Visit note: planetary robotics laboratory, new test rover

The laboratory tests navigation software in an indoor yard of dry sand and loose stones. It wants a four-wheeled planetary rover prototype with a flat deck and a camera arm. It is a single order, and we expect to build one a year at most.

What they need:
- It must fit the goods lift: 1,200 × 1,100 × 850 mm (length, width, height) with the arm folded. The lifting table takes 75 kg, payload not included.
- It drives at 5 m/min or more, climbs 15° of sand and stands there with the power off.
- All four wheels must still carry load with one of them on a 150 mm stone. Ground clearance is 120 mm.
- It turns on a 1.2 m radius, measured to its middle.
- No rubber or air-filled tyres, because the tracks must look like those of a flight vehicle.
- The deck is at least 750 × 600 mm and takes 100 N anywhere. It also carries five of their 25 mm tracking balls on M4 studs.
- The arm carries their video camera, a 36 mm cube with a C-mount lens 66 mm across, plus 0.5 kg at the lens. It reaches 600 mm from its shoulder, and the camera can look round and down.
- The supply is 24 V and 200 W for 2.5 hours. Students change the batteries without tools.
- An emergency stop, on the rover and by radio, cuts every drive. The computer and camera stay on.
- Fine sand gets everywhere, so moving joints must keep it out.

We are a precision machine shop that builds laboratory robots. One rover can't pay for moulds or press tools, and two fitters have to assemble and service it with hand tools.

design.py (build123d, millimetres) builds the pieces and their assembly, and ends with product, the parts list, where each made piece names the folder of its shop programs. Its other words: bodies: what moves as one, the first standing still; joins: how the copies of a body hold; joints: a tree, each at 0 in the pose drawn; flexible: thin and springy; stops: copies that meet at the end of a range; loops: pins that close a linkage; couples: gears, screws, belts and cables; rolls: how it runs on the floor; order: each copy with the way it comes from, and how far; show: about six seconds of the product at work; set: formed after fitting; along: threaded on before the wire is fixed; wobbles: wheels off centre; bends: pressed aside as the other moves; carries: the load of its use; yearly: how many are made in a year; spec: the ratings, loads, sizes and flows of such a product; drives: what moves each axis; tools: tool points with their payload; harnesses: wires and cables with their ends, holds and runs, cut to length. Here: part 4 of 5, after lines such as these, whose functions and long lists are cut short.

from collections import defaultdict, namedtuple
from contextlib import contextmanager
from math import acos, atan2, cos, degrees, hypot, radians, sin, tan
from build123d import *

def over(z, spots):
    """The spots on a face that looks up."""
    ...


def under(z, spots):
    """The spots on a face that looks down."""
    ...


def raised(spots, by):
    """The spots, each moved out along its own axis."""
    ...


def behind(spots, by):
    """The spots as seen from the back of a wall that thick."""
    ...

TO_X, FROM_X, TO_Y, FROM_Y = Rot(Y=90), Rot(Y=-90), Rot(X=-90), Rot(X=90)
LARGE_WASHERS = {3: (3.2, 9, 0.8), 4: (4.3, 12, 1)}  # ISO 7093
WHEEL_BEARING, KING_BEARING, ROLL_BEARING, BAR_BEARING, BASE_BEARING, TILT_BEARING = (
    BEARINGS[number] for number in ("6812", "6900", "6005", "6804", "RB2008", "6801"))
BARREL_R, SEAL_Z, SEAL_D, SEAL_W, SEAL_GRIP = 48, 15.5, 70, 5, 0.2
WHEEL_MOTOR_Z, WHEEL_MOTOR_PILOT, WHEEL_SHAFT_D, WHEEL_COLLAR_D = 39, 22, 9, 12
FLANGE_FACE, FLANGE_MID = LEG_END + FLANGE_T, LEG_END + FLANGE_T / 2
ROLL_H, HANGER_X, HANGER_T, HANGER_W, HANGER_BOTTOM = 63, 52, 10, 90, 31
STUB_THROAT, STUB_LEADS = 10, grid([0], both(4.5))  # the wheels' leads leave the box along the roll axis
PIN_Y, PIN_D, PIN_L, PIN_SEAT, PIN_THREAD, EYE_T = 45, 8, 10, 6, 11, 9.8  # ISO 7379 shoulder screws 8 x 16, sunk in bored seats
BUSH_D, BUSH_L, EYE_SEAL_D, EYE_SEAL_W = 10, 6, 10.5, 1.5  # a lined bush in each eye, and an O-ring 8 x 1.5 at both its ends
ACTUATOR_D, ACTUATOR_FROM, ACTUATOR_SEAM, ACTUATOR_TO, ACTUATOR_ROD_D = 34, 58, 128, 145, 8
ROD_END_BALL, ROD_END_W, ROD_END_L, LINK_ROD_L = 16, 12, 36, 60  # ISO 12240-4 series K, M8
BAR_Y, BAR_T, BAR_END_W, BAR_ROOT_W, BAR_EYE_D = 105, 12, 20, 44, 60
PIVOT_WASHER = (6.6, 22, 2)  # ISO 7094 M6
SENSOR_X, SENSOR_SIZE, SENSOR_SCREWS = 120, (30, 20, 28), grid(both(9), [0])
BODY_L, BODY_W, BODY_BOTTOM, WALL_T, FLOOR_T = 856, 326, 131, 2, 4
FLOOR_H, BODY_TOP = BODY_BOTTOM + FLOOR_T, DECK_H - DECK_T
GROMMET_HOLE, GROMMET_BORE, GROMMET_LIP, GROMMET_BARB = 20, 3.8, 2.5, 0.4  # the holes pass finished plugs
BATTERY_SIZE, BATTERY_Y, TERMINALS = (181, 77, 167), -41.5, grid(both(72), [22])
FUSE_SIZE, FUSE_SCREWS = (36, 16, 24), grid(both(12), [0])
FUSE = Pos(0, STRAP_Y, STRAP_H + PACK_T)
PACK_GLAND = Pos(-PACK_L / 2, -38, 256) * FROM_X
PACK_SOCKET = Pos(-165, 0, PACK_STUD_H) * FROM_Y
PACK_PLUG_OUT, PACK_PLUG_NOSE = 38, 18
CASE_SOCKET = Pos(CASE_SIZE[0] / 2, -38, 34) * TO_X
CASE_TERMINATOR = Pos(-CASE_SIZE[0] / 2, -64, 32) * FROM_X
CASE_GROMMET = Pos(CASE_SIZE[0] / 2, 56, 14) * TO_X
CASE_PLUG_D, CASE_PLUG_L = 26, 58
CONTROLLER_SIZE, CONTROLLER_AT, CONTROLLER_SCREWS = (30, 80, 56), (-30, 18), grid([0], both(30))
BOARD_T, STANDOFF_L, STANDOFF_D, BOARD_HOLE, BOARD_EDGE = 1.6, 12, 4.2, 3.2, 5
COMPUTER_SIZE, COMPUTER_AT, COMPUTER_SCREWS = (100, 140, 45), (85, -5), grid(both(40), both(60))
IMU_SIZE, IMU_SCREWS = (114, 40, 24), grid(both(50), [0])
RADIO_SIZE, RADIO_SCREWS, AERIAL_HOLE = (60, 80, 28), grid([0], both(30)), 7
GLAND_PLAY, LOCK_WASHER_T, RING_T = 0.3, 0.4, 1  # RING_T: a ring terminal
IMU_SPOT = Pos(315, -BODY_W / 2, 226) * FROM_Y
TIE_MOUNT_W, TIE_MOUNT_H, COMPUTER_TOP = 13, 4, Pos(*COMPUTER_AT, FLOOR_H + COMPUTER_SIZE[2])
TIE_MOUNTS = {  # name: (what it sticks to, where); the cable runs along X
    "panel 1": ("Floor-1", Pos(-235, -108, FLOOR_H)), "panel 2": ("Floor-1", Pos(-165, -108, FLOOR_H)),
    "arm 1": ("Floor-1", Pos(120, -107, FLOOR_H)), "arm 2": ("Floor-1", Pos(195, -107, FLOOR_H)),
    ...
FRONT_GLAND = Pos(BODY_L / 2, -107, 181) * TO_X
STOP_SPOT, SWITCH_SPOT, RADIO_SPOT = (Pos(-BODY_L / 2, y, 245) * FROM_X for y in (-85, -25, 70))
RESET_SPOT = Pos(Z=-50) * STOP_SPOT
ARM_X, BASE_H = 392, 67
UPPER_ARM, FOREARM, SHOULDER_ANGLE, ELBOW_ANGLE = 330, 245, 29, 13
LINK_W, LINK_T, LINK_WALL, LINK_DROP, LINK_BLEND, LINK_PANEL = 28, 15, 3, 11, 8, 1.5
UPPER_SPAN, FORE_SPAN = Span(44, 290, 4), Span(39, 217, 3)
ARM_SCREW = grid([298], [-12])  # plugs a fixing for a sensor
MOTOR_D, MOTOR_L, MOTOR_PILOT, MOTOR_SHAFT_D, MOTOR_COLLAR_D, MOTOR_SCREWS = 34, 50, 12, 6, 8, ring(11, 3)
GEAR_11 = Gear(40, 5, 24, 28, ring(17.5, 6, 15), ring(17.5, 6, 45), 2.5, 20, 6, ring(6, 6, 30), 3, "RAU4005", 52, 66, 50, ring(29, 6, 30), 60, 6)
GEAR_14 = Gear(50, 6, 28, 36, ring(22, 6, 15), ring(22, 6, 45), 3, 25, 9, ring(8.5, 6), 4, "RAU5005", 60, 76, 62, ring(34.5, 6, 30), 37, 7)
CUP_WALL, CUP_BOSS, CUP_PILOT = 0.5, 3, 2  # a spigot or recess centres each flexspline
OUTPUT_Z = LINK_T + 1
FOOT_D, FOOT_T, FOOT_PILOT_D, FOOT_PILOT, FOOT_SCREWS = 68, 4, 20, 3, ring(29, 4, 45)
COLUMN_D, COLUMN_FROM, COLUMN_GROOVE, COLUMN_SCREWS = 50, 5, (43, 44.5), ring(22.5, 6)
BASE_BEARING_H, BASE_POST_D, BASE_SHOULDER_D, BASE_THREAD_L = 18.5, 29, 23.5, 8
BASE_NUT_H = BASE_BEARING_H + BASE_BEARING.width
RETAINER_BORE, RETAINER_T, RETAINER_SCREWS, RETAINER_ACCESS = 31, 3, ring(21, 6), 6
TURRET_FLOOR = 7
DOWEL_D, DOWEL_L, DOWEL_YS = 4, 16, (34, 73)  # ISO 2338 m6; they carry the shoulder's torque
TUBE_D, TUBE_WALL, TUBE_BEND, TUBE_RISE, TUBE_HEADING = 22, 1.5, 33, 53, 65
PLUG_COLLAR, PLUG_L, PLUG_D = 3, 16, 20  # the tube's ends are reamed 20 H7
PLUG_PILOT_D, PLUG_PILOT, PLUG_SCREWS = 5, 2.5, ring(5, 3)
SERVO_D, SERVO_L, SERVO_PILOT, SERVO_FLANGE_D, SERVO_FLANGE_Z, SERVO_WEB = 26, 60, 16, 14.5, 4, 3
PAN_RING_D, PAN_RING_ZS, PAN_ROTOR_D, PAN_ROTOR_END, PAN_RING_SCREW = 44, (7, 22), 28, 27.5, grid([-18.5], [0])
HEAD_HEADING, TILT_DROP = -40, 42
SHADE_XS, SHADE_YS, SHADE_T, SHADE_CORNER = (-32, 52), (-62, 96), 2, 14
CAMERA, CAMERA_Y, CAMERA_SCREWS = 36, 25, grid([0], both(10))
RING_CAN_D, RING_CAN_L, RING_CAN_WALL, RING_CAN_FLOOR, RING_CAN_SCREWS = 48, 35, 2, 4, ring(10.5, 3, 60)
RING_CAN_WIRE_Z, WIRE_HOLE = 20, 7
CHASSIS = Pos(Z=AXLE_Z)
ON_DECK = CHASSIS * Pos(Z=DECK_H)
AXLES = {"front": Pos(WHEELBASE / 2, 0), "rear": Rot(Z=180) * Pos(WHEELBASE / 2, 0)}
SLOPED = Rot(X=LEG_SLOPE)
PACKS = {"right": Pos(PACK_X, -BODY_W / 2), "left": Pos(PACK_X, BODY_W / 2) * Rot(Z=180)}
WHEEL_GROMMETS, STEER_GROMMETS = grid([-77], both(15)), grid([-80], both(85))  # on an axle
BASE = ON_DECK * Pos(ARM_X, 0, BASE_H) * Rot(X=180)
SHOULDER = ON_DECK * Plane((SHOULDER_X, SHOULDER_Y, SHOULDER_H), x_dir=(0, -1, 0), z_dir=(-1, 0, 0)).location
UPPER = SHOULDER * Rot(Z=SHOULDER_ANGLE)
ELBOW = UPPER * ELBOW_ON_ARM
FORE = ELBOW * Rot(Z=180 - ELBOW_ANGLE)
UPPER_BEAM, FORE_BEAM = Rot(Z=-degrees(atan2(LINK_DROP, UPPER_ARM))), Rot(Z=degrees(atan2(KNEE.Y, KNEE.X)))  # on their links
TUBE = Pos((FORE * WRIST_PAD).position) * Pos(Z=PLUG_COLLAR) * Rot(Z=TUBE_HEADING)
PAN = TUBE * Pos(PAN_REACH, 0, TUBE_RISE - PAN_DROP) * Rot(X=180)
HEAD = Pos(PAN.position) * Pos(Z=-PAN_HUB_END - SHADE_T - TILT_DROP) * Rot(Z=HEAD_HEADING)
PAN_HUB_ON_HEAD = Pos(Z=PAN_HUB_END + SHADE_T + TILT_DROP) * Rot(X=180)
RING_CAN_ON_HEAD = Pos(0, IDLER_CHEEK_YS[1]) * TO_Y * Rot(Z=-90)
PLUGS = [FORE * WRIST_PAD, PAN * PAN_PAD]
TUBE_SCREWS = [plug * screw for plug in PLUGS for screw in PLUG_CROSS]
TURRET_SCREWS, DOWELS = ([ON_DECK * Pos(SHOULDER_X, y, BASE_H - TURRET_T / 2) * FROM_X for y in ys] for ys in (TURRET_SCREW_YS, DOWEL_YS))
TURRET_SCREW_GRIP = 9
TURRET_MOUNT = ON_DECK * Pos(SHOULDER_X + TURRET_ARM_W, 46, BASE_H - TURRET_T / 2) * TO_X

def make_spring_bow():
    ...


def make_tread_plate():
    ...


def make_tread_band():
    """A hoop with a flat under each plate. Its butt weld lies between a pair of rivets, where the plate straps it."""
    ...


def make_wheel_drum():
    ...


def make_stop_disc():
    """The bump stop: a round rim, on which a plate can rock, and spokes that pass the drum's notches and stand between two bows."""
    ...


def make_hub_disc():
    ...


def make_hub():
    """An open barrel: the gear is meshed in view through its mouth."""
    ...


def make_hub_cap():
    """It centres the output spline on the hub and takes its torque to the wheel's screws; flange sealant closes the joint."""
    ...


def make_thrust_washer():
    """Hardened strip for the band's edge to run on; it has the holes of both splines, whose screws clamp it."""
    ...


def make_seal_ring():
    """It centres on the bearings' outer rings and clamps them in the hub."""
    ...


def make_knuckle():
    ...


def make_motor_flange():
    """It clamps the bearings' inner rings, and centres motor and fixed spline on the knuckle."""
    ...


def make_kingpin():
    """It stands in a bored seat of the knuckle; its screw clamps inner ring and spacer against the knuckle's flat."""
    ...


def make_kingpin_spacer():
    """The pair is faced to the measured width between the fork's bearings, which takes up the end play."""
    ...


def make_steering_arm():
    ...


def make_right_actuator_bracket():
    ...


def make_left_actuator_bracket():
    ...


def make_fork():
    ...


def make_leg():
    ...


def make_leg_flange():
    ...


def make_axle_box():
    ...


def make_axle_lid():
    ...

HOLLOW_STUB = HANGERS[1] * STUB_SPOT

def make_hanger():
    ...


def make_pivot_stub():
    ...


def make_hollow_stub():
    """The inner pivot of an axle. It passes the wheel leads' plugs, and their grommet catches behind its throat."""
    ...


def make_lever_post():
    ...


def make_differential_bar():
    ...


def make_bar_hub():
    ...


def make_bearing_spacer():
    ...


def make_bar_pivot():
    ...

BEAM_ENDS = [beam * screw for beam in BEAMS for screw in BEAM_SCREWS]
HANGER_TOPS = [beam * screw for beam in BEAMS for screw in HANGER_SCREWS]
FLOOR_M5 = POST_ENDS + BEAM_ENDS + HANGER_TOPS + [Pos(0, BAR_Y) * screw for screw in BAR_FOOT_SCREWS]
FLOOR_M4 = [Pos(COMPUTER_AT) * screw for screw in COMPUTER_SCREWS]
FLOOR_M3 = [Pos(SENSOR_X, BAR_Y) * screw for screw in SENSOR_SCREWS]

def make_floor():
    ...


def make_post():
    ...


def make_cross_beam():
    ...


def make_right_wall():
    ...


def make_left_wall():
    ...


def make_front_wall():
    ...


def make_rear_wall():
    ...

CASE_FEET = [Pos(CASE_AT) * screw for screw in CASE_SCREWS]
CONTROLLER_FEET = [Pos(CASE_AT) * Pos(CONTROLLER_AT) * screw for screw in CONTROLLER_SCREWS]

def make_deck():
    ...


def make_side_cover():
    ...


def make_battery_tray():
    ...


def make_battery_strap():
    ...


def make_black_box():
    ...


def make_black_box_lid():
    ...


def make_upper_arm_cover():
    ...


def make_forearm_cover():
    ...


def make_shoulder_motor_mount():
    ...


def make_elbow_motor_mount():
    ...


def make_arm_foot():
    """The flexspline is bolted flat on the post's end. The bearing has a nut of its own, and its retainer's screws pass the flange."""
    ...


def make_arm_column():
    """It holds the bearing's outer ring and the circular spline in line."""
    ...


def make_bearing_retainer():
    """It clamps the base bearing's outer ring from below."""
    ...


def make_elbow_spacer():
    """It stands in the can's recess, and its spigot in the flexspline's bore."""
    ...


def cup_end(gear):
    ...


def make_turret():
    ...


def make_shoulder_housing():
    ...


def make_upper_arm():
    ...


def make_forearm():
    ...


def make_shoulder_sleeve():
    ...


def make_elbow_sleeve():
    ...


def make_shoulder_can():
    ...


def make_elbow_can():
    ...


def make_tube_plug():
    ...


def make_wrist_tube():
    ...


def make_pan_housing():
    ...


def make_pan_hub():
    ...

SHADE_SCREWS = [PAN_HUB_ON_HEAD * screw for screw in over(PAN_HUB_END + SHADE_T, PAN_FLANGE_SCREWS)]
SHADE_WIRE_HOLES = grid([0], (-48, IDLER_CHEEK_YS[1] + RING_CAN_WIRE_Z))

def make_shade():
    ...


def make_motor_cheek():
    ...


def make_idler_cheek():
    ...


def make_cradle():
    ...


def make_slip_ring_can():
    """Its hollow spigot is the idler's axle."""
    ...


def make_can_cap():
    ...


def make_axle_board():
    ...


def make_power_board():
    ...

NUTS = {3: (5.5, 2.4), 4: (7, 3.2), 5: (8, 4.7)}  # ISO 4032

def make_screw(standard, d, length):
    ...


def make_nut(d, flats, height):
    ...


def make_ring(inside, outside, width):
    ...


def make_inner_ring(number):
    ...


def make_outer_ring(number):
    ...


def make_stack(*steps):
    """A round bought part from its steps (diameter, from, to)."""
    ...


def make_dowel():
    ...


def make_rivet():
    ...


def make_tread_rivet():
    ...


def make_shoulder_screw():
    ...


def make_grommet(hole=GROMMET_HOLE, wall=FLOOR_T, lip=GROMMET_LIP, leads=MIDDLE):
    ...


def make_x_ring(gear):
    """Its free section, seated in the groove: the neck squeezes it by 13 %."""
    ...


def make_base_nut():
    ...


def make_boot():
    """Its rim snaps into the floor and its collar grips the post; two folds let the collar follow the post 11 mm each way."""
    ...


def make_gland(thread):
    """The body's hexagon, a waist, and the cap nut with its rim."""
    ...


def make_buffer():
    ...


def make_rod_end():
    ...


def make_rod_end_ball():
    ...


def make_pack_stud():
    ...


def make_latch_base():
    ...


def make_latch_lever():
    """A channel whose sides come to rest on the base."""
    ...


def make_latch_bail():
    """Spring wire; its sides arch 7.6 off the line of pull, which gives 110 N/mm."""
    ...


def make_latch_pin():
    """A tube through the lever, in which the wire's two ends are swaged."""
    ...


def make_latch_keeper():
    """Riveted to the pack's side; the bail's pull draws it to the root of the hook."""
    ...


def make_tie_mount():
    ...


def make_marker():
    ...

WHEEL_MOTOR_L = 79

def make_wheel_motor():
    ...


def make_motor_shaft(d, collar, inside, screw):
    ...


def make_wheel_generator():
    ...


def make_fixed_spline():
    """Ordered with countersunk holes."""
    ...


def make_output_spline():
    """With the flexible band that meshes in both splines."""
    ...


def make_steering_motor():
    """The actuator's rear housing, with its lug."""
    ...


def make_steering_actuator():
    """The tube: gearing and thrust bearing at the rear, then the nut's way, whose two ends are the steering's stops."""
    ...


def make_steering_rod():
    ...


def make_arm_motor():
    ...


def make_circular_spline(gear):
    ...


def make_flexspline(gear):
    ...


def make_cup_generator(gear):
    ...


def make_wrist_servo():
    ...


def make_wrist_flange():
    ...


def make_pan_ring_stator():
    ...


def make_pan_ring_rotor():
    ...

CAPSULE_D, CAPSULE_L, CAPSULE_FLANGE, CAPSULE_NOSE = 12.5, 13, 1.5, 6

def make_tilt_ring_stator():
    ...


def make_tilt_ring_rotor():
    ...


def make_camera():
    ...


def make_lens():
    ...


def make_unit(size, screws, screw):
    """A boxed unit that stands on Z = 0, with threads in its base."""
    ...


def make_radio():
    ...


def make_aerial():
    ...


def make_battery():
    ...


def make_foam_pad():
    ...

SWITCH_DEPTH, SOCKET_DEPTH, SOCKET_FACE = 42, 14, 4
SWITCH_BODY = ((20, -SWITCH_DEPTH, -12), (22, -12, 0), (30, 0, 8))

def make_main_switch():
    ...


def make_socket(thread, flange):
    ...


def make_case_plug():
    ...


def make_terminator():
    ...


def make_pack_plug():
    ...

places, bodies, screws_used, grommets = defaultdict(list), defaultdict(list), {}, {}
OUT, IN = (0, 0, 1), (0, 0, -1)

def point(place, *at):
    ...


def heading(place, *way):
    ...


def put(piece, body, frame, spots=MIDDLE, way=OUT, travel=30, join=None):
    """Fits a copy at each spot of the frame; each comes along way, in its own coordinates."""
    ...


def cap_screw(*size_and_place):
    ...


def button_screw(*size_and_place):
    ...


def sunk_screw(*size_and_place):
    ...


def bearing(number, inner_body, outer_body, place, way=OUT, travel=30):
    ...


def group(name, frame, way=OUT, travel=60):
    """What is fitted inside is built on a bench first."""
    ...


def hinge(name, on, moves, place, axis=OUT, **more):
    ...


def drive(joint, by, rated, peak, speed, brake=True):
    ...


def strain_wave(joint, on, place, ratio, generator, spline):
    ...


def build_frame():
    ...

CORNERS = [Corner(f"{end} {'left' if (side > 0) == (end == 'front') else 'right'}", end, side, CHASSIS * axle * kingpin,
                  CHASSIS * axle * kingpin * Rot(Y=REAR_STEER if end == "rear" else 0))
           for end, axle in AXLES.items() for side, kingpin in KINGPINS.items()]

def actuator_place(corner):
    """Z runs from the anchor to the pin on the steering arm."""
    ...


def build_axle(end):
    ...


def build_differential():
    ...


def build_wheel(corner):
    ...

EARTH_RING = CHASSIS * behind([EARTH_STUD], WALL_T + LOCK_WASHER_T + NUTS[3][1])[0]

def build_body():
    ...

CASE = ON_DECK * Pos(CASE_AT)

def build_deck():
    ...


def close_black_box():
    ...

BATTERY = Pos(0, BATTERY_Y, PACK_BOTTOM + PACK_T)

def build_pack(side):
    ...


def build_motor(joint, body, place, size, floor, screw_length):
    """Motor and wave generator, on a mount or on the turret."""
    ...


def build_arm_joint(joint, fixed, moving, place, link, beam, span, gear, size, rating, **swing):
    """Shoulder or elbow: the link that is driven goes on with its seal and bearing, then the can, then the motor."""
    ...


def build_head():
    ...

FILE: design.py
def build_arm():
    """The arm is built on the bench from its foot outward; the head goes on once the foot is bolted to the deck."""
    foot_place = ON_DECK * Pos(ARM_X, 0)
    hinge("arm base", "frame", "turret", foot_place * Pos(Z=BASE_BEARING_H + BASE_BEARING.width / 2), range=[-180, 90])
    with group("arm", foot_place):
        put("Arm foot", "frame", foot_place)
        put("Bearing retainer", "turret", foot_place, travel=35)
        bearing("RB2008", "frame", "turret", foot_place * Pos(Z=BASE_BEARING_H))
        put("Base nut", "frame", foot_place * Pos(Z=BASE_NUT_H))  # with threadlocker
        put("Arm column", "turret", foot_place)
        sunk_screw(2.5, 10, "turret", foot_place, under(COLUMN_FROM, RETAINER_SCREWS))
        cup, = put("Flexspline size 11", "frame", BASE, way=IN)
        cap_screw(3, 10, "frame", BASE, under(cup_end(GEAR_11) - CUP_BOSS, GEAR_11.boss_screws))
        put("Circular spline size 11", "turret", BASE, way=IN)
        cap_screw(2.5, 10, "turret", foot_place, over(BASE_H - LINK_T + GEAR_11.width, GEAR_11.screws))
        with group("turret", foot_place):
            turret, = put("Turret", "turret", BASE)
            put("Tie mount", "turret", TURRET_MOUNT, travel=10, join=(turret, "glue"))
            motor, generator = build_motor("arm base", "turret", BASE, 11, TURRET_FLOOR, 12)
        cap_screw(2.5, 20, "turret", BASE, under(0, COLUMN_SCREWS))
        put("Dowel", "turret", Pos(), raised(DOWELS, -DOWEL_L / 2), join=(turret, "press"))
        put("Shoulder housing", "turret", SHOULDER)
        cap_screw(6, 20, "turret", Pos(), raised(TURRET_SCREWS, TURRET_SCREW_GRIP))
        # Over the deck the shoulder has 160 degrees; it has all its range once the arm is swung out ahead.
        build_arm_joint("shoulder", "turret", "upper arm", SHOULDER, UPPER, UPPER_BEAM, UPPER_SPAN, GEAR_14, 14, (14, 28, 15),
                        range=[0, 180], after={"arm base": -90, "elbow": -140})
        button_screw(4, 8, "upper arm", UPPER, under(OUTPUT_Z, ARM_SCREW))
        build_arm_joint("elbow", "upper arm", "forearm", ELBOW, FORE, FORE_BEAM, FORE_SPAN, GEAR_11, 11, (8.9, 11, 20), range=[-160, 0])
    cap_screw(4, 12, "frame", foot_place, over(FOOT_T, FOOT_SCREWS))
    strain_wave("arm base", "turret", BASE, -100, generator, cup)
    drive("arm base", motor, 8.9, 11, 15)
    put("Tube plug", "forearm", PLUGS[0])
    cap_screw(3, 25, "forearm", PLUGS[0], over(PLUG_COLLAR + PLUG_L, PLUG_SCREWS))
    with group("head", TUBE):
        build_head()
        put("Wrist tube", "forearm", TUBE, way=(-1, 0, 0))
    button_screw(3, 6, "forearm", Pos(), TUBE_SCREWS)


build_frame()
for axle_end in AXLES:
    build_axle(axle_end)
build_differential()
build_body()
for pack_side in PACKS:
    build_pack(pack_side)
build_deck()
build_arm()
close_black_box()
for wheel_corner in CORNERS:
    build_wheel(wheel_corner)

# ================================================================ wiring
# Supply rails:
#   BATT  two 12.8 V 24 Ah packs in series, 25.6 V; a 10 A fuse in each pack and on the board (AWG16 bears 12 A), then the main switch
#   VL    25.6 V, 3 A fuse: computer, axle boards' logic (5 V and 3.3 V are made there), arm controller, stop circuit
#   VM    25.6 V through two stop relays in series, precharged behind the first: 5 A fuse for each axle board, 2 A for the arm
#   VB    from VM on each axle board, 1 A fuse: wheel brakes
#   +12V  1 A converter on VL: radio
#   VCAM  12 V, limited to 0.5 A, made from VL in the arm controller: the camera, which stays on in a stop
# Loads and inputs:
#   wheel motor, its brake and encoder   axle board J2, J3 (DRV8871 at 1.84 A, brake switch)  harness "... wheel"
#   steering actuator, its potentiometer axle board J4, J5 (DRV8871 at 0.7 A)                 harness "... steering"
#   bar sensor                           front axle board J6; the rear board's J6 stays empty "Bar sensor"
#   stop button, radio's stop contact    in series with the relays' coils, power board J4, J9 "Rear panel"
#   reset button                         across the holding contact, power board J4           "Rear panel"
#   state of the stop and its contacts   computer's 24 V inputs                               "Computer"
#   inertial sensor, radio link          computer                                             "Inertial sensor", "Ethernet"
#   five arm servos                      own drives on the arm controller's CAN bus           "Arm", slip ring, "Tilt"
#   the ends of that bus                 120 ohms in the plug on the box, and switched on in the tilt servo
#   the camera's video                   computer's video input, on 75 ohm coax               "Camera", "Yoke", "Arm", "Arm feed", "Computer"
harnesses = []
ALONG_X, SLEEVE = (1, 0, 0), "grey sleeve"


def wire_end(on, by, place, **more):
    """A wire end that leaves along the place's Z."""
    return {"on": on, "by": by, "at": point(place), "out": heading(place, *OUT), "row": heading(place, *ALONG_X), **more}


def header(board_copy, reference, **more):
    return {"board": board_copy, "ref": reference, **more}


def power(reference, **more):
    return header("Power board-1", reference, **more)


def ring_end(on, thread, place, way):
    return {"on": on, "by": f"ring M{thread}", "at": point(place), "out": heading(place, *way), "row": heading(place, *OUT)}


def grip(by, place):
    return {"by": by, "at": point(place), "along": heading(place, *OUT)}


def grommet(name, place, wall=FLOOR_T):
    return {**grip(name, place * Pos(Z=-wall / 2)), "after": name}


def breakout(place, way=ALONG_X):
    return {"at": point(place), "along": heading(place, *way)}


def tie(on, place, way=ALONG_X):
    return {"tie": on, **breakout(place, way)}


def mounts(d, *names):
    """Ties on the mounts of these names, for a bundle of diameter d."""
    return {name: tie(f"Tie mount-{list(TIE_MOUNTS).index(name) + 1}", CHASSIS * TIE_MOUNTS[name][1] * Pos(Z=TIE_MOUNT_H + d / 2)) for name in names}


def led(place, *ways):
    return [point(place, *way) for way in ways]


def covered(cover, *via):
    return {"via": list(via), "cover": cover}


def straight(first, second, cores, start=1):
    """Wires (net, size and colour, amps) from pin to like pin."""
    return [[net, f"{first}.{pin}", f"{second}.{pin}", wire, amps] for pin, (net, wire, amps) in enumerate(cores, start)]


def harness(name, after, ends, holds, runs, wires=(), cables=()):
    harnesses.append({"name": name, "after": after, "ends": ends, "holds": holds, "runs": runs, "wires": list(wires), "cables": list(cables)})


CAN_PAIR = [("CANH", "AWG26 PTFE yellow", 0.05), ("CANL", "AWG26 PTFE green", 0.05)]


def supply(net, size, amps):
    return [(net, f"{size} red", amps), ("GND", f"{size} black", amps)]


def pair(kind, d, cores, first, second, pins):
    """A cable of two cores, from these pins of its two ends onward."""
    return {"kind": kind, "d": d, "from": first, "to": second,
            "cores": [[net, str(pins[0] + k), str(pins[1] + k), colour, amps] for k, (net, colour, amps) in enumerate(cores)]}


def video(first, second, *pins):
    return pair("75 ohm micro coax", 1.2, [("VIDEO", "white", 0.02), ("VIDEO_GND", "screen", 0.02)], first, second, pins)


def can_line(first, second):
    return pair("2x0.08 twisted pair robot cable", 1.8, [("CANH", "yellow", 0.05), ("CANL", "green", 0.05)], first, second, (3, 3))


def motor_cores(channel, amps, rail):
    return [(f"{channel}_M1", "AWG24 PTFE red", amps), (f"{channel}_M2", "AWG24 PTFE blue", amps), (rail, "AWG26 PTFE orange", 0.02),
            ("GND", "AWG26 PTFE black", 0.02)]


def wire_corner(k, corner):
    """Both leads get their plugs on the bench; the split grommets go round them once the plugs have passed the holes."""
    axle, leg, side, second = CHASSIS * AXLES[corner.end], corner.kingpin * SLOPED, corner.side, k % 2
    board_copy, wheel, steering = f"Axle board-{k // 2 + 1}", f"W{second + 1}", f"S{second + 1}"
    encoder = [(f"{wheel}_A", "AWG26 PTFE white", 0.01), (f"{wheel}_B", "AWG26 PTFE grey", 0.01)]
    brake = [("VB", "AWG26 PTFE violet", 0.1), (f"{wheel}_BRAKE", "AWG26 PTFE brown", 0.1)]
    harness(f"{corner.name.capitalize()} wheel", f"Kingpin-{2 * k + 2}",
            {"motor": wire_end(f"Wheel motor-{k + 1}", "lead", corner.hub * Pos(Z=WHEEL_MOTOR_Z - WHEEL_MOTOR_L) * Rot(X=180)),
             "board": header(board_copy, f"J{2 + second}", after="Computer-1", keyed="marked left and right")},
            {"leg": grommet(grommets[corner.name, "leg"], leg * Pos(Z=-FLANGE_MID)),
             "stub": grommet(grommets[corner.end, "stub"], axle * HOLLOW_STUB * STUB_LEADS[1 - second], STUB_THROAT),
             "floor": grommet(grommets[corner.end, "wheel"][second], axle * Pos(Z=FLOOR_H) * WHEEL_GROMMETS[second])},
            [covered("braid", "motor", 268, *led(leg, (0, -12, -165)), "leg",
                     104, *led(axle, (-1, side * 38, 60), (-12, side * 15, 62), (-35, side * 5, ROLL_H)), "stub",
                     90, *led(axle, (-72, side * 6, 68), (-79, side * 11, 90), (-77, side * 15, 115)), "floor",
                     115, *led(axle, (-75, side * 15, 170), (-88, side * 17, 196), (-103, side * 18, 183)), "board")],
            straight("board", "motor", motor_cores(wheel, 1.4, "+5V") + encoder + brake))
    harness(f"{corner.name.capitalize()} steering", f"@{corner.end} axle",
            {"actuator": wire_end(f"Steering actuator-{k + 1}", "lead", actuator_place(corner)[0] * Pos(0, ACTUATOR_D / 2, ACTUATOR_FROM + 25) * TO_Y),
             "board": header(board_copy, f"J{4 + second}", after="Computer-1", keyed="marked left and right")},
            {"floor": grommet(grommets[corner.end, "steering"][second], axle * Pos(Z=FLOOR_H) * STEER_GROMMETS[second])},
            [covered("braid", "actuator", 145, *led(axle, (-80, side * 150, 98), (-98, side * 124, 98), (-90, side * 95, 98)), "floor",
                     98, *led(axle, (-84, side * 75, 162), (-97, side * 61, 179)), "board")],
            straight("board", "actuator", motor_cores(steering, 0.5, "+3V3") + [(f"{steering}_POT", "AWG26 PTFE white", 0.01)]))


def wire_pack(k, side, nets):
    place, wire = CHASSIS * PACKS[side], "AWG16 silicone"
    cores = [(nets[0], f"{wire} black", 8), (nets[1], f"{wire} red", 8)]
    minus, plus = (ring_end(f"Battery-{k}", 5, place * BATTERY * spot, way) for spot, way in zip(over(BATTERY_SIZE[2], TERMINALS), ((1, 0, 0), (-1, 0, 0))))
    fuse_in, fuse_out = (wire_end(f"Pack fuse-{k}", "lead", place * FUSE * Rot(Z=turn) * Pos(FUSE_SIZE[0] / 2, 0, 6) * TO_X) for turn in (0, 180))
    plug = place * PACK_SOCKET * Pos(-PACK_PLUG_NOSE, 0, PACK_PLUG_OUT) * FROM_X
    harness(f"{side.capitalize()} pack", f"Pack plug-{k}",
            {"minus": minus, "plus": plus, "in": fuse_in, "out": fuse_out,
             "plug": wire_end(f"Pack socket-{k}", "M17 2", plug, drawn=f"Pack plug-{k}", fitted_in_place=True)},
            {"fork": breakout(place * Pos(-100, -38, 256)), "gland": grip(f"Gland M12-{k}", place * PACK_GLAND * Pos(Z=7))},
            [["minus", 95, *led(place, (-42, -26, 246), (-60, -36, 254)), "fork"], ["plus", 65, "in"], ["out", 90, "fork"],
             covered(SLEEVE, "fork", 32.5, "gland", 170, *led(place, (-192, -38, 254), (-220, -38, 222), (-203, -38, 195)), "plug")],
            [[net, f"{terminal}.1", f"plug.{pin}", size, amps] for pin, terminal, (net, size, amps) in zip((1, 2), ("minus", "out"), cores)]
            + straight("plus", "in", [(f"PACK{k}", f"{wire} red", 8)]))
    ends = {"socket": wire_end(f"Pack socket-{k}", "solder", place * behind([PACK_SOCKET], SOCKET_DEPTH)[0], pitch=5),
            "board": power(f"J{k}", keyed="label")}
    if side == "right":
        holds, run = {}, ["socket", 180, *led(CHASSIS, (-165, -90, 205), (-122, -36, 200)), "board"]
    else:
        holds = mounts(5.8, "pack 1", "pack 2")
        run = ["socket", 140, *led(CHASSIS, (132, 125, 205)), "pack 1", 102, "pack 2", 190, *led(CHASSIS, (-105, 120, 220), (-112, 45, 208)), "board"]
    harness(f"{side.capitalize()} feed", LAST_MOUNT, ends, holds, [covered("twisted", *run)], straight("socket", "board", cores))


LAST_MOUNT = f"Tie mount-{len(TIE_MOUNTS)}"


def wire_body():
    computer, radio = CHASSIS * COMPUTER_TOP, CHASSIS * behind([RADIO_SPOT], WALL_T + RADIO_SIZE[2])[0]
    stop, reset, switch = (CHASSIS * spot for spot in behind([STOP_SPOT, RESET_SPOT, SWITCH_SPOT], SWITCH_DEPTH))
    harness("Rear panel", LAST_MOUNT,
            {"stop": wire_end("Stop button-1", "ferrule", stop, pitch=8), "switch": wire_end("Main switch-1", "ferrule", switch, pitch=8),
             "reset": wire_end("Reset button-1", "ferrule", reset, pitch=8),
             "radio": wire_end("Radio-1", "pluggable 3.81 4", radio * Pos(0, 20)), "J3": power("J3"), "J4": power("J4"), "J9": power("J9")},
            {"fork": breakout(CHASSIS * Pos(-315, -100, 205), (1, 0, -1)), **mounts(8.8, "panel 1", "panel 2")},
            [["stop", 85, "fork"], ["reset", 90, *led(CHASSIS, (-345, -92, 215)), "fork"],
             ["switch", 120, *led(CHASSIS, (-352, -60, 240)), "fork"],
             covered("twisted", "radio", 215, *led(CHASSIS, (-355, 20, 250), (-345, -70, 250)), "fork"),
             covered("spiral", "fork", 110, "panel 1", 71, "panel 2"),
             ["panel 2", 120, *led(CHASSIS, (-130, -95, 160), (-112, -68, 180)), "J4"],
             ["panel 2", 145, *led(CHASSIS, (-115, -102, 155), (-88, -72, 182)), "J9"],
             ["panel 2", 230, *led(CHASSIS, (-120, -95, 175), (-98, -40, 205), (-92, 12, 202)), "J3"]],
            straight("J3", "switch", [("MAIN", "AWG16 silicone orange", 8), ("FUSED", "AWG16 silicone red", 8)])
            + straight("J4", "stop", [("VL", "AWG22 red", 0.05), ("STOP1", "AWG22 yellow", 0.05)])
            + [["STOP2", "J4.3", "reset.1", "AWG22 white", 0.02], ["RUN", "J4.4", "reset.2", "AWG22 blue", 0.02]]
            + straight("J9", "radio", supply("+12V", "AWG22", 0.35) + [("STOP1", "AWG22 yellow", 0.05), ("STOP2", "AWG22 white", 0.05)]))
    for k, (name, reference, holds, run) in enumerate((
            ("Front", "J5", mounts(3.6, "bus"), [145, *led(CHASSIS, (-5, 10, 198)), "bus", 118, *led(CHASSIS, (150, -26, 196))]),
            ("Rear", "J6", {}, [192, *led(CHASSIS, (-50, 60, 192), (-110, 65, 192), (-152, 44, 192))])), 1):
        cores = [(f"VM_{name.upper()}>VM", "AWG20 PTFE red", 4), ("VL", "AWG24 PTFE orange", 0.2), CAN_PAIR[0],
                 ("GND", "AWG20 PTFE black", 4), ("GND", "AWG20 PTFE black", 0.2), CAN_PAIR[1]]
        harness(f"{name} bus", LAST_MOUNT, {"power": power(reference, keyed="label"), "axle": header(f"Axle board-{k}", "J1", keyed="label")}, holds,
                [covered("twisted", "power", *run, "axle")], straight("power", "axle", cores))
    harness("Computer", LAST_MOUNT, {"power": power("J8"), "computer": wire_end("Computer-1", "pluggable 3.81 8", computer * Pos(-30, -55))}, {},
            [covered("twisted", "power", 175, *led(CHASSIS, (-35, -62, 205), (15, -62, 228)), "computer")],
            straight("power", "computer", supply("VL", "AWG22", 0.6) + CAN_PAIR + [("RUN_SEEN", "AWG26 PTFE blue", 0.01), ("LINK_SEEN", "AWG26 PTFE grey", 0.01)]),
            [video("power", "computer", 7, 7)])
    harness("Bar sensor", LAST_MOUNT,
            {"sensor": wire_end("Bar sensor-1", "lead", CHASSIS * Pos(SENSOR_X + SENSOR_SIZE[0] / 2, BAR_Y, FLOOR_H + 10) * TO_X), "board": header("Axle board-1", "J6")}, {},
            [covered("twisted", "sensor", 110, *led(CHASSIS, (155, 92, 148), (161, 68, 168), (165, 53, 178)), "board")],
            straight("board", "sensor", [("+3V3", "AWG26 PTFE red", 0.01), ("BAR", "AWG26 PTFE white", 0.01), ("GND", "AWG26 PTFE black", 0.01)]))
    harness("Chassis bond", f"Nut M3-{len(places['Nut M3'])}",
            {"stud": ring_end("Nut M3-1", 3, EARTH_RING, (0, -1, 0)),
             "computer": wire_end("Computer-1", "spade 4.8", computer * Pos(15, -60))}, {},
            [["stud", 205, *led(CHASSIS, (228, -135, 212), (170, -95, 222), (115, -70, 220)), "computer"]],
            straight("stud", "computer", [("CHASSIS", "AWG20 green-yellow", 0)]))
    harness("Inertial sensor", LAST_MOUNT,
            {"sensor": wire_end("Inertial sensor-1", "micro USB", CHASSIS * behind([IMU_SPOT], WALL_T + IMU_SIZE[2])[0] * Pos(35, 0)),
             "computer": wire_end("Computer-1", "USB-A", computer * Pos(35, -35))}, mounts(3.5, "usb"),
            [["sensor", 178, *led(CHASSIS, (325, -85, 230), (270, -110, 245)), "usb", 178, *led(CHASSIS, (150, -100, 255), (122, -55, 245)), "computer"]],
            cables=[{"kind": "USB cable", "d": 3.5, "from": "sensor", "to": "computer", "amps": 0.1}])
    harness("Ethernet", LAST_MOUNT, {"radio": wire_end("Radio-1", "RJ45", radio * Pos(0, -20)), "computer": wire_end("Computer-1", "RJ45", computer * Pos(-30, 45))},
            mounts(5, "net 1", "net 2"),
            [["radio", 275, *led(CHASSIS, (-212, 122, 255)), "net 1", 91, "net 2", 205, *led(CHASSIS, (35, 125, 260), (54, 62, 250)), "computer"]],
            cables=[{"kind": "Cat6", "d": 5, "from": "radio", "to": "computer"}])


ARM_FEED = [("VM_ARM", "red", 1.5), ("GND", "black", 1.5), ("VL", "orange", 0.3), ("GND", "brown", 0.3), ("CANH", "yellow", 0.05), ("CANL", "green", 0.05),
            ("VIDEO", "white", 0.02), ("VIDEO_GND", "grey", 0.02)]
M12_CAN = {"CANH": 4, "CANL": 5}  # CiA 303-1: the terminator's resistor lies between these pins
CONTROLLER_FACE = CASE * Pos(CONTROLLER_AT) * Pos(CONTROLLER_SIZE[0] / 2, 0) * TO_X * Rot(Z=90)  # X along the box, Y up


def wire_black_box():
    # The feed is threaded in through the gland, given its housing, plugged and tied while the body is open; its round plug waits outside.
    harness("Arm feed", LAST_MOUNT,
            {"power": power("J7", fitted_in_place=True),
             "plug": wire_end("Case socket-1", "M17 8", CASE * CASE_SOCKET * Pos(Z=CASE_PLUG_L), drawn="Case plug-1", after="Case plug-1")},
            {**mounts(7, "arm 1", "arm 2"), "gland": grip("Gland M16-1", CHASSIS * FRONT_GLAND * Pos(Z=8.5))},
            [["power", 250, *led(CHASSIS, (-18, -42, 200), (10, -92, 192), (55, -107, 155)), "arm 1", 76, "arm 2",
              250, *led(CHASSIS, (290, -110, 170)), "gland",
              315, *led(CHASSIS, (483, -108, 183), (509, -120, 194), (510, -145, 220), (492, -175, 260), (460, -200, 300), (422, -210, 323)), "plug"]],
            cables=[{"kind": "8x0.34 grey screened cable, three twisted pairs and a screened 75 ohm video line", "d": 7, "from": "power", "to": "plug",
                     "cores": [[net, str(pin), str(pin), colour, amps] for pin, (net, colour, amps) in enumerate(ARM_FEED, 1)]}])
    inlet, outlet = (CASE * spot for spot in behind([CASE_SOCKET, CASE_TERMINATOR], SOCKET_DEPTH))
    harness("Box inlet", "@black box",
            {"socket": wire_end("Case socket-1", "solder", inlet, pitch=2), "controller": wire_end("Arm controller-1", "JST XH 8", CONTROLLER_FACE * Pos(10, 44))}, {},
            [covered("twisted", "socket", 105, *led(CASE, (18, -25, 40), (16, 12, 48)), "controller")],
            straight("socket", "controller", [(net, f"AWG24 PTFE {colour}", amps) for net, colour, amps in ARM_FEED[:6]]), [video("socket", "controller", 7, 7)])
    harness("Bus end", "@black box",
            {"socket": wire_end("Bus socket-1", "solder", outlet, pitch=2), "controller": wire_end("Arm controller-1", "JST XH 2", CONTROLLER_FACE * Pos(-25, 24))}, {},
            [covered("twisted", "socket", 110, *led(CASE, (0, -55, 26), (10, -25, 22)), "controller")],
            [[net, f"socket.{M12_CAN[net]}", f"controller.{pin}", wire, amps] for pin, (net, wire, amps) in enumerate(CAN_PAIR, 1)])


def wire_arm():
    bundle = 2  # from a face to the middle of the bundle

    def on_motor(place, angle, z, radius=MOTOR_D / 2):
        return place * Rot(Z=angle) * Pos(radius, 0, z) * TO_X

    def bus(amps):
        return supply("VM_ARM", "AWG26 PTFE", amps)

    def splice(body, place, way=ALONG_X):
        """Four solder sleeves, where the trunk doesn't flex: each servo has a tail of its own, with one wire in each contact."""
        return {"by": "splice", "body": body, **breakout(place, way)}

    camera = supply("VCAM", "AWG28 PTFE", 0.17)
    ends = {"controller": wire_end("Arm controller-1", "Micro-Fit 2x4", CONTROLLER_FACE * Pos(28, 14)),
            "base": wire_end("Arm motor-1", "JST PA 4", BASE * Pos(Z=-MOTOR_L) * Rot(X=180)),
            "shoulder": wire_end("Arm motor-2", "JST PA 4", on_motor(SHOULDER, 180, -40)),
            "elbow": wire_end("Arm motor-3", "JST PA 4", on_motor(ELBOW, 185, -36)),
            "pan": wire_end("Wrist servo-1", "JST PA 4", on_motor(PAN, -110, -42, SERVO_D / 2)),
            "ring": wire_end("Pan slip ring stator-1", "lead", on_motor(PAN, -140, 11, PAN_RING_D / 2)),
            "turret splice": splice("turret", ON_DECK * Pos(421, 67, 87), (0.6, 0.8, 0)),
            "elbow splice": splice("upper arm", UPPER * Pos(225, 5, OUTPUT_Z - bundle - 1)),
            "wrist splice": splice("forearm", FORE * Pos(125, -10, OUTPUT_Z - bundle - 1))}
    holds = {"box": grommet(grommets["arm"], CASE * CASE_GROMMET),
             "turret": tie(f"Tie mount-{len(TIE_MOUNTS) + 1}", TURRET_MOUNT * Pos(Z=TIE_MOUNT_H + bundle)),
             "motor": tie("Arm motor-2", on_motor(SHOULDER, 118, -32, MOTOR_D / 2 + bundle)),
             "upper 1": tie("Upper arm-1", UPPER * Pos(105, 8, OUTPUT_Z - bundle)),
             "upper middle": tie("Upper arm-1", UPPER * Pos(185, 6, OUTPUT_Z - bundle)),
             "upper 2": tie("Upper arm-1", UPPER * Pos(UPPER_ARM - 65, 4, OUTPUT_Z - bundle)),
             "fore 1": tie("Forearm-1", FORE * Pos(80, -11, OUTPUT_Z - bundle)),
             "fore 2": tie("Forearm-1", FORE * Pos(165, -9, OUTPUT_Z - bundle)),
             "tube": tie("Wrist tube-1", TUBE * Pos(55, TUBE_D / 2 + bundle, TUBE_RISE))}
    runs = [covered(SLEEVE, "controller", 58, "box",
                    295, *led(ON_DECK, (352, -102, 6), (400, -48, 3), (431, -12, 3), (434, 40, 5), (420, 56, 20), (407, 47, 44)), "turret",
                    46, *led(ON_DECK, (407, 48, 78)), "turret splice", 80, *led(ON_DECK, (434, 86, 76), (430, 106, 60)), "motor",
                    160, *led(UPPER, (10, 32, -10), (56, 30, 4)), "upper 1", 81, "upper middle", 41, "elbow splice", 41, "upper 2",
                    220, *led(ELBOW, (-35, 8, -18), (-24, 32, -28), (-42, 40, 0)), "fore 1", 46, "wrist splice", 41, "fore 2",
                    175, *led(ON_DECK, (338, 0, 172), (335, 5, 200), (335, 25, 222), (338, 65, 208)), "tube"),
            covered(SLEEVE, "turret", 122, *led(ON_DECK, (399, 36, 105), (396, 26, 131), (393, 10, 139)), "base"),
            covered(SLEEVE, "motor", 70, *led(ON_DECK, (428, 120, 55), (426, 136, 44)), "shoulder"),
            covered(SLEEVE, "upper 2", 70, *led(ELBOW, (-48, -4, -10), (-44, -6, -30)), "elbow"),
            covered(SLEEVE, "tube", 70, *led(TUBE, (78, 24, 62), (92, 32, 75)), "pan"),
            covered(SLEEVE, "tube", 75, *led(TUBE, (74, 22, 50), (76, 30, 34)), "ring")]
    chain = (("controller", "turret splice", 1.5), ("turret splice", "base", 0.3), ("turret splice", "shoulder", 0.4),
             ("turret splice", "elbow splice", 0.8), ("elbow splice", "elbow", 0.3),
             ("elbow splice", "wrist splice", 0.5), ("wrist splice", "pan", 0.2), ("wrist splice", "ring", 0.3))
    harness("Arm", "@head", ends, holds, runs,
            [wire for first, second, amps in chain for wire in straight(first, second, bus(amps))] + straight("controller", "ring", camera, 5),
            [can_line(first, second) for first, second, _ in chain] + [video("controller", "ring", 7, 7)])

    hub, can = HEAD * PAN_HUB_ON_HEAD, HEAD * RING_CAN_ON_HEAD * Pos(Z=RING_CAN_FLOOR)
    rotor = [wire_end("Pan slip ring rotor-1", "lead", on_motor(hub, angle, 25, PAN_ROTOR_D / 2)) for angle in (60, -90)]
    near, far = (hole.position.Y for hole in SHADE_WIRE_HOLES)
    harness("Tilt", "@tilt unit",
            {"ring": rotor[0], "tilt": wire_end("Wrist servo-2", "JST PA 4", HEAD * Pos(0, near, SERVO_D / 2) * Rot(Z=90), fitted_in_place=True)}, {},
            [covered(SLEEVE, "ring", 76, *led(HEAD, (10, -30, 53), (1, near + 2, 50), (0, near, TILT_DROP)), "tilt")],
            straight("ring", "tilt", bus(0.2)), [can_line("ring", "tilt")])
    harness("Yoke", "@tilt unit", {"ring": rotor[1], "stator": wire_end("Tilt slip ring stator-1", "solder", on_motor(can, 0, 10, CAPSULE_D / 2), pitch=1.2)}, {},
            [covered(SLEEVE, "ring", 112, *led(HEAD, (0, 50, 51), (0, far - 4, 51), (0, far, TILT_DROP), (0, far, RING_CAN_D / 2)), "stator")],
            straight("ring", "stator", camera), [video("ring", "stator", 3, 3)])
    harness("Camera", "Camera-1",
            {"rotor": wire_end("Tilt slip ring rotor-1", "lead", can * Pos(Z=-CAPSULE_NOSE) * Rot(X=180)),
             "camera": wire_end("Camera-1", "JST GH 4", HEAD * Pos(0, CAMERA_Y, -CAMERA / 2) * Rot(X=180))}, {},
            [["rotor", 78, *led(HEAD, (0, 47, -6), (0, 46, -26), (0, 36, -36)), "camera"]], straight("rotor", "camera", camera), [video("rotor", "camera", 3, 3)])


for corner_count, wired_corner in enumerate(CORNERS):
    wire_corner(corner_count, wired_corner)
wire_pack(1, "right", ("GND", "MID"))
wire_pack(2, "left", ("MID", "BATT"))
wire_body()
wire_black_box()
wire_arm()


def copies(piece, shape):
    return [place * shape for place in places[piece]]


if __name__ == "__main__":
    assembly = Compound(children=[
        *copies("Floor", make_floor()),  # Floor
        *copies("Standoff", make_ring(3, STANDOFF_D, STANDOFF_L)),  # Standoff
        *copies("Boot", make_boot()),  # Boot
        *copies("Grommet", make_grommet()),  # Grommet
        *copies("Deep grommet", make_grommet(GROMMET_HOLE + SEAL_GRIP, STUB_THROAT, leads=STUB_LEADS)),  # Deep grommet
        *copies("Post", make_post()),  # Post
        *copies("Cross beam", make_cross_beam()),  # Cross beam
        *copies("Buffer", make_buffer()),  # Buffer
        *copies("Axle box", make_axle_box()),  # Axle box
        *copies("Lever post", make_lever_post()),  # Lever post
        *copies("Bearing 6005 inner ring", make_inner_ring("6005")),  # Bearing 6005 inner ring
        *copies("Bearing 6005 outer ring", make_outer_ring("6005")),  # Bearing 6005 outer ring
        *copies("Hanger", make_hanger()),  # Hanger
        *copies("Pivot stub", make_pivot_stub()),  # Pivot stub
        *copies("Hollow stub", make_hollow_stub()),  # Hollow stub
        *copies("Leg flange", make_leg_flange()),  # Leg flange
        *copies("Right actuator bracket", make_right_actuator_bracket()),  # Right actuator bracket
        *copies("Leg", make_leg()),  # Leg
        *copies("Fork", make_fork()),  # Fork
        *copies("Bearing 6900 inner ring", make_inner_ring("6900")),  # Bearing 6900 inner ring
        *copies("Bearing 6900 outer ring", make_outer_ring("6900")),  # Bearing 6900 outer ring
        *copies("Knuckle", make_knuckle()),  # Knuckle
        *copies("Seal ring", make_seal_ring()),  # Seal ring
        *copies("Hub seal", make_ring(SEAL_D, WHEEL_BEARING.outside + SEAL_GRIP, SEAL_W)),  # Hub seal
        *copies("Bearing 6812 inner ring", make_inner_ring("6812")),  # Bearing 6812 inner ring
        *copies("Bearing 6812 outer ring", make_outer_ring("6812")),  # Bearing 6812 outer ring
        *copies("Motor flange", make_motor_flange()),  # Motor flange
        *copies("Wheel motor", make_wheel_motor()),  # Wheel motor
        *copies("Wheel motor shaft", make_motor_shaft(WHEEL_SHAFT_D, WHEEL_COLLAR_D, 13.9, 4)),  # Wheel motor shaft

        *copies("Wheel gear fixed spline", make_fixed_spline()),  # Wheel gear fixed spline
        *copies("Spline screw class 10.9", make_screw("ISO10642", 3, 10)),  # Spline screw class 10.9
        *copies("Wheel wave generator", make_wheel_generator()),  # Wheel wave generator
        *copies("Large washer M4", make_ring(*LARGE_WASHERS[4])),  # Large washer M4
        *copies("Hub", make_hub()),  # Hub
        *copies("Hub cap", make_hub_cap()),  # Hub cap
        *copies("Thrust washer", make_thrust_washer()),  # Thrust washer
        *copies("Wheel gear output spline", make_output_spline()),  # Wheel gear output spline
        *copies("Steering arm", make_steering_arm()),  # Steering arm
        *copies("Kingpin spacer", make_kingpin_spacer()),  # Kingpin spacer
        *copies("Kingpin", make_kingpin()),  # Kingpin
        *copies("Steering actuator", make_steering_actuator()),  # Steering actuator
        *copies("Steering rod", make_steering_rod()),  # Steering rod
        *copies("Steering motor", make_steering_motor()),  # Steering motor
        *copies("Eye bush", make_ring(PIN_D, BUSH_D, BUSH_L)),  # Eye bush
        *copies("Eye seal", make_ring(PIN_D, EYE_SEAL_D + SEAL_GRIP, EYE_SEAL_W)),  # Eye seal
        *copies("Shoulder screw", make_shoulder_screw()),  # Shoulder screw
        *copies("Left actuator bracket", make_left_actuator_bracket()),  # Left actuator bracket
        *copies("Bar pivot", make_bar_pivot()),  # Bar pivot
        *copies("Bar sensor", make_unit(SENSOR_SIZE, SENSOR_SCREWS, 3)),  # Bar sensor
        *copies("Bar hub", make_bar_hub()),  # Bar hub
        *copies("Bearing spacer", make_bearing_spacer()),  # Bearing spacer
        *copies("Differential bar", make_differential_bar()),  # Differential bar
        *copies("Magnet", make_stack((6, 0, 3))),  # Magnet
        *copies("Link rod", make_stack((8, -LINK_ROD_L, 0))),  # Link rod
        *copies("Link lock nut", make_nut(8, 13, 4)),  # Link lock nut
        *copies("Rod end", make_rod_end()),  # Rod end
        *copies("Rod end ball", make_rod_end_ball()),  # Rod end ball
        *copies("Link nut", make_nut(8, 13, 6.8)),  # Link nut
        *copies("Pivot washer", make_ring(*PIVOT_WASHER)),  # Pivot washer
        *copies("Axle board", make_axle_board()),  # Axle board
        *copies("Power board", make_power_board()),  # Power board
        *copies("Computer", make_unit(COMPUTER_SIZE, COMPUTER_SCREWS, 4)),  # Computer
        *copies("Front wall", make_front_wall()),  # Front wall
        *copies("Gland M16", make_gland(16)),  # Gland M16
        *copies("Panel nut M16", make_nut(16, 19, 3)),  # Panel nut M16
        *copies("Rear wall", make_rear_wall()),  # Rear wall
        *copies("Stop button", make_stack(*SWITCH_BODY, (18, 8, 16), (40, 16, 28))),  # Stop button
        *copies("Reset button", make_stack(*SWITCH_BODY, (22, 8, 11))),  # Reset button
        *copies("Panel nut M22", make_nut(22, 27, 4)),  # Panel nut M22
        *copies("Main switch", make_main_switch()),  # Main switch
        *copies("Radio", make_radio()),  # Radio
        *copies("Aerial", make_aerial()),  # Aerial
        *copies("Right wall", make_right_wall()),  # Right wall
        *copies("Pack stud", make_pack_stud()),  # Pack stud
        *copies("Nut M5", make_nut(5, *NUTS[5])),  # Nut M5
        *copies("Nut M4", make_nut(4, *NUTS[4])),  # Nut M4
        *copies("Pack socket", make_socket(16, 22)),  # Pack socket
        *copies("Inertial sensor", make_unit(IMU_SIZE, IMU_SCREWS, 3)),  # Inertial sensor
        *copies("Lock washer", make_ring(3.2, 6, LOCK_WASHER_T)),  # Lock washer
        *copies("Nut M3", make_nut(3, *NUTS[3])),  # Nut M3
        *copies("Left wall", make_left_wall()),  # Left wall
        *copies("Tie mount", make_tie_mount()),  # Tie mount
        *copies("Battery tray", make_battery_tray()),  # Battery tray
        *copies("Battery", make_battery()),  # Battery
        *copies("Battery strap", make_battery_strap()),  # Battery strap
        *copies("Foam pad", make_foam_pad()),  # Foam pad
        *copies("Pack fuse", make_unit(FUSE_SIZE, FUSE_SCREWS, 3)),  # Pack fuse
        *copies("Side cover", make_side_cover()),  # Side cover
        *copies("Rivet", make_rivet()),  # Rivet
        *copies("Gland M12", make_gland(12)),  # Gland M12
        *copies("Panel nut M12", make_nut(12, 15, 3)),  # Panel nut M12
        *copies("Latch keeper", make_latch_keeper()),  # Latch keeper
        *copies("Latch base", make_latch_base()),  # Latch base
        *copies("Latch lever", make_latch_lever()),  # Latch lever
        *copies("Latch bail", make_latch_bail()),  # Latch bail
        *copies("Latch pin", make_latch_pin()),  # Latch pin
        *copies("Pack plug", make_pack_plug()),  # Pack plug
        *copies("Axle lid", make_axle_lid()),  # Axle lid
        *copies("Deck", make_deck()),  # Deck
        *copies("Arm controller", make_unit(CONTROLLER_SIZE, CONTROLLER_SCREWS, 4)),  # Arm controller
        *copies("Black box", make_black_box()),  # Black box
        *copies("Case socket", make_socket(16, 28)),  # Case socket
        *copies("Bus socket", make_socket(12, 17)),  # Bus socket
        *copies("Bus terminator", make_terminator()),  # Bus terminator
        *copies("Case plug", make_case_plug()),  # Case plug
        *copies("Marker", make_marker()),  # Marker
        *copies("Arm foot", make_arm_foot()),  # Arm foot
        *copies("Arm column", make_arm_column()),  # Arm column
        *copies("Bearing 6804 inner ring", make_inner_ring("6804")),  # Bearing 6804 inner ring
        *copies("Bearing 6804 outer ring", make_outer_ring("6804")),  # Bearing 6804 outer ring
        *copies("Bearing retainer", make_bearing_retainer()),  # Bearing retainer
        *copies("Bearing RB2008 inner ring", make_inner_ring("RB2008")),  # Bearing RB2008 inner ring
        *copies("Bearing RB2008 outer ring", make_outer_ring("RB2008")),  # Bearing RB2008 outer ring
        *copies("Base nut", make_base_nut()),  # Base nut
        *copies("Flexspline size 11", make_flexspline(GEAR_11)),  # Flexspline size 11
        *copies("Turret", make_turret()),  # Turret
        *copies("Arm motor", make_arm_motor()),  # Arm motor
        *copies("Arm motor shaft", make_motor_shaft(MOTOR_SHAFT_D, MOTOR_COLLAR_D, 11.9, 3)),  # Arm motor shaft
        *copies("Wave generator size 11", make_cup_generator(GEAR_11)),  # Wave generator size 11
        *copies("Large washer M3", make_ring(*LARGE_WASHERS[3])),  # Large washer M3
        *copies("Circular spline size 11", make_circular_spline(GEAR_11)),  # Circular spline size 11
        *copies("Dowel", make_dowel()),  # Dowel
        *copies("Shoulder housing", make_shoulder_housing()),  # Shoulder housing
        *copies("Wave generator size 14", make_cup_generator(GEAR_14)),  # Wave generator size 14
        *copies("Circular spline size 14", make_circular_spline(GEAR_14)),  # Circular spline size 14
        *copies("Upper arm", make_upper_arm()),  # Upper arm
        *copies("Upper arm cover", make_upper_arm_cover()),  # Upper arm cover
        *copies("Shoulder seal", make_x_ring(GEAR_14)),  # Shoulder seal
        *copies("Shoulder motor mount", make_shoulder_motor_mount()),  # Shoulder motor mount
        *copies("Bearing RAU5005 inner ring", make_inner_ring("RAU5005")),  # Bearing RAU5005 inner ring
        *copies("Bearing RAU5005 outer ring", make_outer_ring("RAU5005")),  # Bearing RAU5005 outer ring
        *copies("Shoulder sleeve", make_shoulder_sleeve()),  # Shoulder sleeve
        *copies("Shoulder can", make_shoulder_can()),  # Shoulder can
        *copies("Flexspline size 14", make_flexspline(GEAR_14)),  # Flexspline size 14
        *copies("Forearm", make_forearm()),  # Forearm
        *copies("Forearm cover", make_forearm_cover()),  # Forearm cover
        *copies("Elbow seal", make_x_ring(GEAR_11)),  # Elbow seal
        *copies("Elbow motor mount", make_elbow_motor_mount()),  # Elbow motor mount
        *copies("Bearing RAU4005 inner ring", make_inner_ring("RAU4005")),  # Bearing RAU4005 inner ring
        *copies("Bearing RAU4005 outer ring", make_outer_ring("RAU4005")),  # Bearing RAU4005 outer ring
        *copies("Elbow sleeve", make_elbow_sleeve()),  # Elbow sleeve
        *copies("Elbow can", make_elbow_can()),  # Elbow can
        *copies("Elbow spacer", make_elbow_spacer()),  # Elbow spacer
        *copies("Tube plug", make_tube_plug()),  # Tube plug
        *copies("Pan housing", make_pan_housing()),  # Pan housing
        *copies("Wrist servo", make_wrist_servo()),  # Wrist servo
        *copies("Wrist servo flange", make_wrist_flange()),  # Wrist servo flange
        *copies("Pan slip ring stator", make_pan_ring_stator()),  # Pan slip ring stator
        *copies("Pan slip ring rotor", make_pan_ring_rotor()),  # Pan slip ring rotor
        *copies("Pan hub", make_pan_hub()),  # Pan hub
        *copies("Shade", make_shade()),  # Shade
        *copies("Small grommet", make_grommet(WIRE_HOLE, SHADE_T, 1.5)),  # Small grommet
        *copies("Motor cheek", make_motor_cheek()),  # Motor cheek
        *copies("Cradle", make_cradle()),  # Cradle
        *copies("Bearing 6801 inner ring", make_inner_ring("6801")),  # Bearing 6801 inner ring
        *copies("Bearing 6801 outer ring", make_outer_ring("6801")),  # Bearing 6801 outer ring
        *copies("Idler cheek", make_idler_cheek()),  # Idler cheek
        *copies("Slip ring can", make_slip_ring_can()),  # Slip ring can
        *copies("Tilt slip ring stator", make_tilt_ring_stator()),  # Tilt slip ring stator
        *copies("Tilt slip ring rotor", make_tilt_ring_rotor()),  # Tilt slip ring rotor
        *copies("Camera", make_camera()),  # Camera
        *copies("Lens", make_lens()),  # Lens
        *copies("Can cap", make_can_cap()),  # Can cap
        *copies("Wrist tube", make_wrist_tube()),  # Wrist tube
        *copies("Black box lid", make_black_box_lid()),  # Black box lid
        *copies("Lid screw", make_screw("ISO10642", 3, 10)),  # Lid screw
        *copies("Wheel drum", make_wheel_drum()),  # Wheel drum
        *copies("Stop disc", make_stop_disc()),  # Stop disc
        *copies("Hub disc", make_hub_disc()),  # Hub disc
        *copies("Tread band", make_tread_band()),  # Tread band
        *copies("Spring bow", make_spring_bow()),  # Spring bow
        *copies("Tread plate", make_tread_plate()),  # Tread plate
        *copies("Tread rivet", make_tread_rivet()),  # Tread rivet
        *copies("Countersunk screw M2x8", make_screw("ISO10642", 2, 8)),  # Countersunk screw M2x8
        *copies("Countersunk screw M2.5x8", make_screw("ISO10642", 2.5, 8)),  # Countersunk screw M2.5x8
        *copies("Countersunk screw M2.5x10", make_screw("ISO10642", 2.5, 10)),  # Countersunk screw M2.5x10
        *copies("Countersunk screw M3x8", make_screw("ISO10642", 3, 8)),  # Countersunk screw M3x8
        *copies("Countersunk screw M3x10", make_screw("ISO10642", 3, 10)),  # Countersunk screw M3x10
        *copies("Countersunk screw M3x12", make_screw("ISO10642", 3, 12)),  # Countersunk screw M3x12
        *copies("Countersunk screw M3x16", make_screw("ISO10642", 3, 16)),  # Countersunk screw M3x16
        *copies("Countersunk screw M4x10", make_screw("ISO10642", 4, 10)),  # Countersunk screw M4x10
        *copies("Countersunk screw M4x12", make_screw("ISO10642", 4, 12)),  # Countersunk screw M4x12
        *copies("Countersunk screw M5x20", make_screw("ISO10642", 5, 20)),  # Countersunk screw M5x20
        *copies("Set screw M3x4", make_screw("ISO4026", 3, 4)),  # Set screw M3x4
        *copies("Cap screw M2.5x8", make_screw("ISO4762", 2.5, 8)),  # Cap screw M2.5x8
        *copies("Cap screw M2.5x10", make_screw("ISO4762", 2.5, 10)),  # Cap screw M2.5x10
        *copies("Cap screw M2.5x20", make_screw("ISO4762", 2.5, 20)),  # Cap screw M2.5x20
        *copies("Cap screw M2.5x25", make_screw("ISO4762", 2.5, 25)),  # Cap screw M2.5x25
        *copies("Cap screw M3x6", make_screw("ISO4762", 3, 6)),  # Cap screw M3x6
        *copies("Cap screw M3x10", make_screw("ISO4762", 3, 10)),  # Cap screw M3x10
        *copies("Cap screw M3x12", make_screw("ISO4762", 3, 12)),  # Cap screw M3x12
        *copies("Cap screw M3x25", make_screw("ISO4762", 3, 25)),  # Cap screw M3x25
        *copies("Cap screw M3x35", make_screw("ISO4762", 3, 35)),  # Cap screw M3x35
        *copies("Cap screw M4x8", make_screw("ISO4762", 4, 8)),  # Cap screw M4x8
        *copies("Cap screw M4x10", make_screw("ISO4762", 4, 10)),  # Cap screw M4x10
        *copies("Cap screw M4x12", make_screw("ISO4762", 4, 12)),  # Cap screw M4x12
        *copies("Cap screw M4x14", make_screw("ISO4762", 4, 14)),  # Cap screw M4x14
        *copies("Cap screw M4x20", make_screw("ISO4762", 4, 20)),  # Cap screw M4x20
        *copies("Cap screw M4x40", make_screw("ISO4762", 4, 40)),  # Cap screw M4x40
        *copies("Cap screw M5x8", make_screw("ISO4762", 5, 8)),  # Cap screw M5x8
        *copies("Cap screw M5x20", make_screw("ISO4762", 5, 20)),  # Cap screw M5x20
        *copies("Cap screw M5x25", make_screw("ISO4762", 5, 25)),  # Cap screw M5x25
        *copies("Cap screw M5x35", make_screw("ISO4762", 5, 35)),  # Cap screw M5x35
        *copies("Cap screw M6x20", make_screw("ISO4762", 6, 20)),  # Cap screw M6x20
        *copies("Cap screw M8x20", make_screw("ISO4762", 8, 20)),  # Cap screw M8x20
        *copies("Cap screw M8x25", make_screw("ISO4762", 8, 25)),  # Cap screw M8x25
        *copies("Cap screw M8x35", make_screw("ISO4762", 8, 35)),  # Cap screw M8x35
        *copies("Button screw M3x5", make_screw("ISO7380", 3, 5)),  # Button screw M3x5
        *copies("Button screw M3x6", make_screw("ISO7380", 3, 6)),  # Button screw M3x6
        *copies("Button screw M3x8", make_screw("ISO7380", 3, 8)),  # Button screw M3x8
        *copies("Button screw M3x10", make_screw("ISO7380", 3, 10)),  # Button screw M3x10
        *copies("Button screw M4x8", make_screw("ISO7380", 4, 8)),  # Button screw M4x8
        *copies("Button screw M4x10", make_screw("ISO7380", 4, 10)),  # Button screw M4x10
        *copies("Button screw M4x12", make_screw("ISO7380", 4, 12)),  # Button screw M4x12
        *copies("Button screw M5x16", make_screw("ISO7380", 5, 16)),  # Button screw M5x16
        *copies("Button screw M8x12", make_screw("ISO7380", 8, 12)),  # Button screw M8x12
    ])

ALLOY, SHEET, FREE_STAINLESS, STRIP = "aluminium 6061-T6", "aluminium 5052-H32", "stainless steel 303", "stainless spring steel 301"
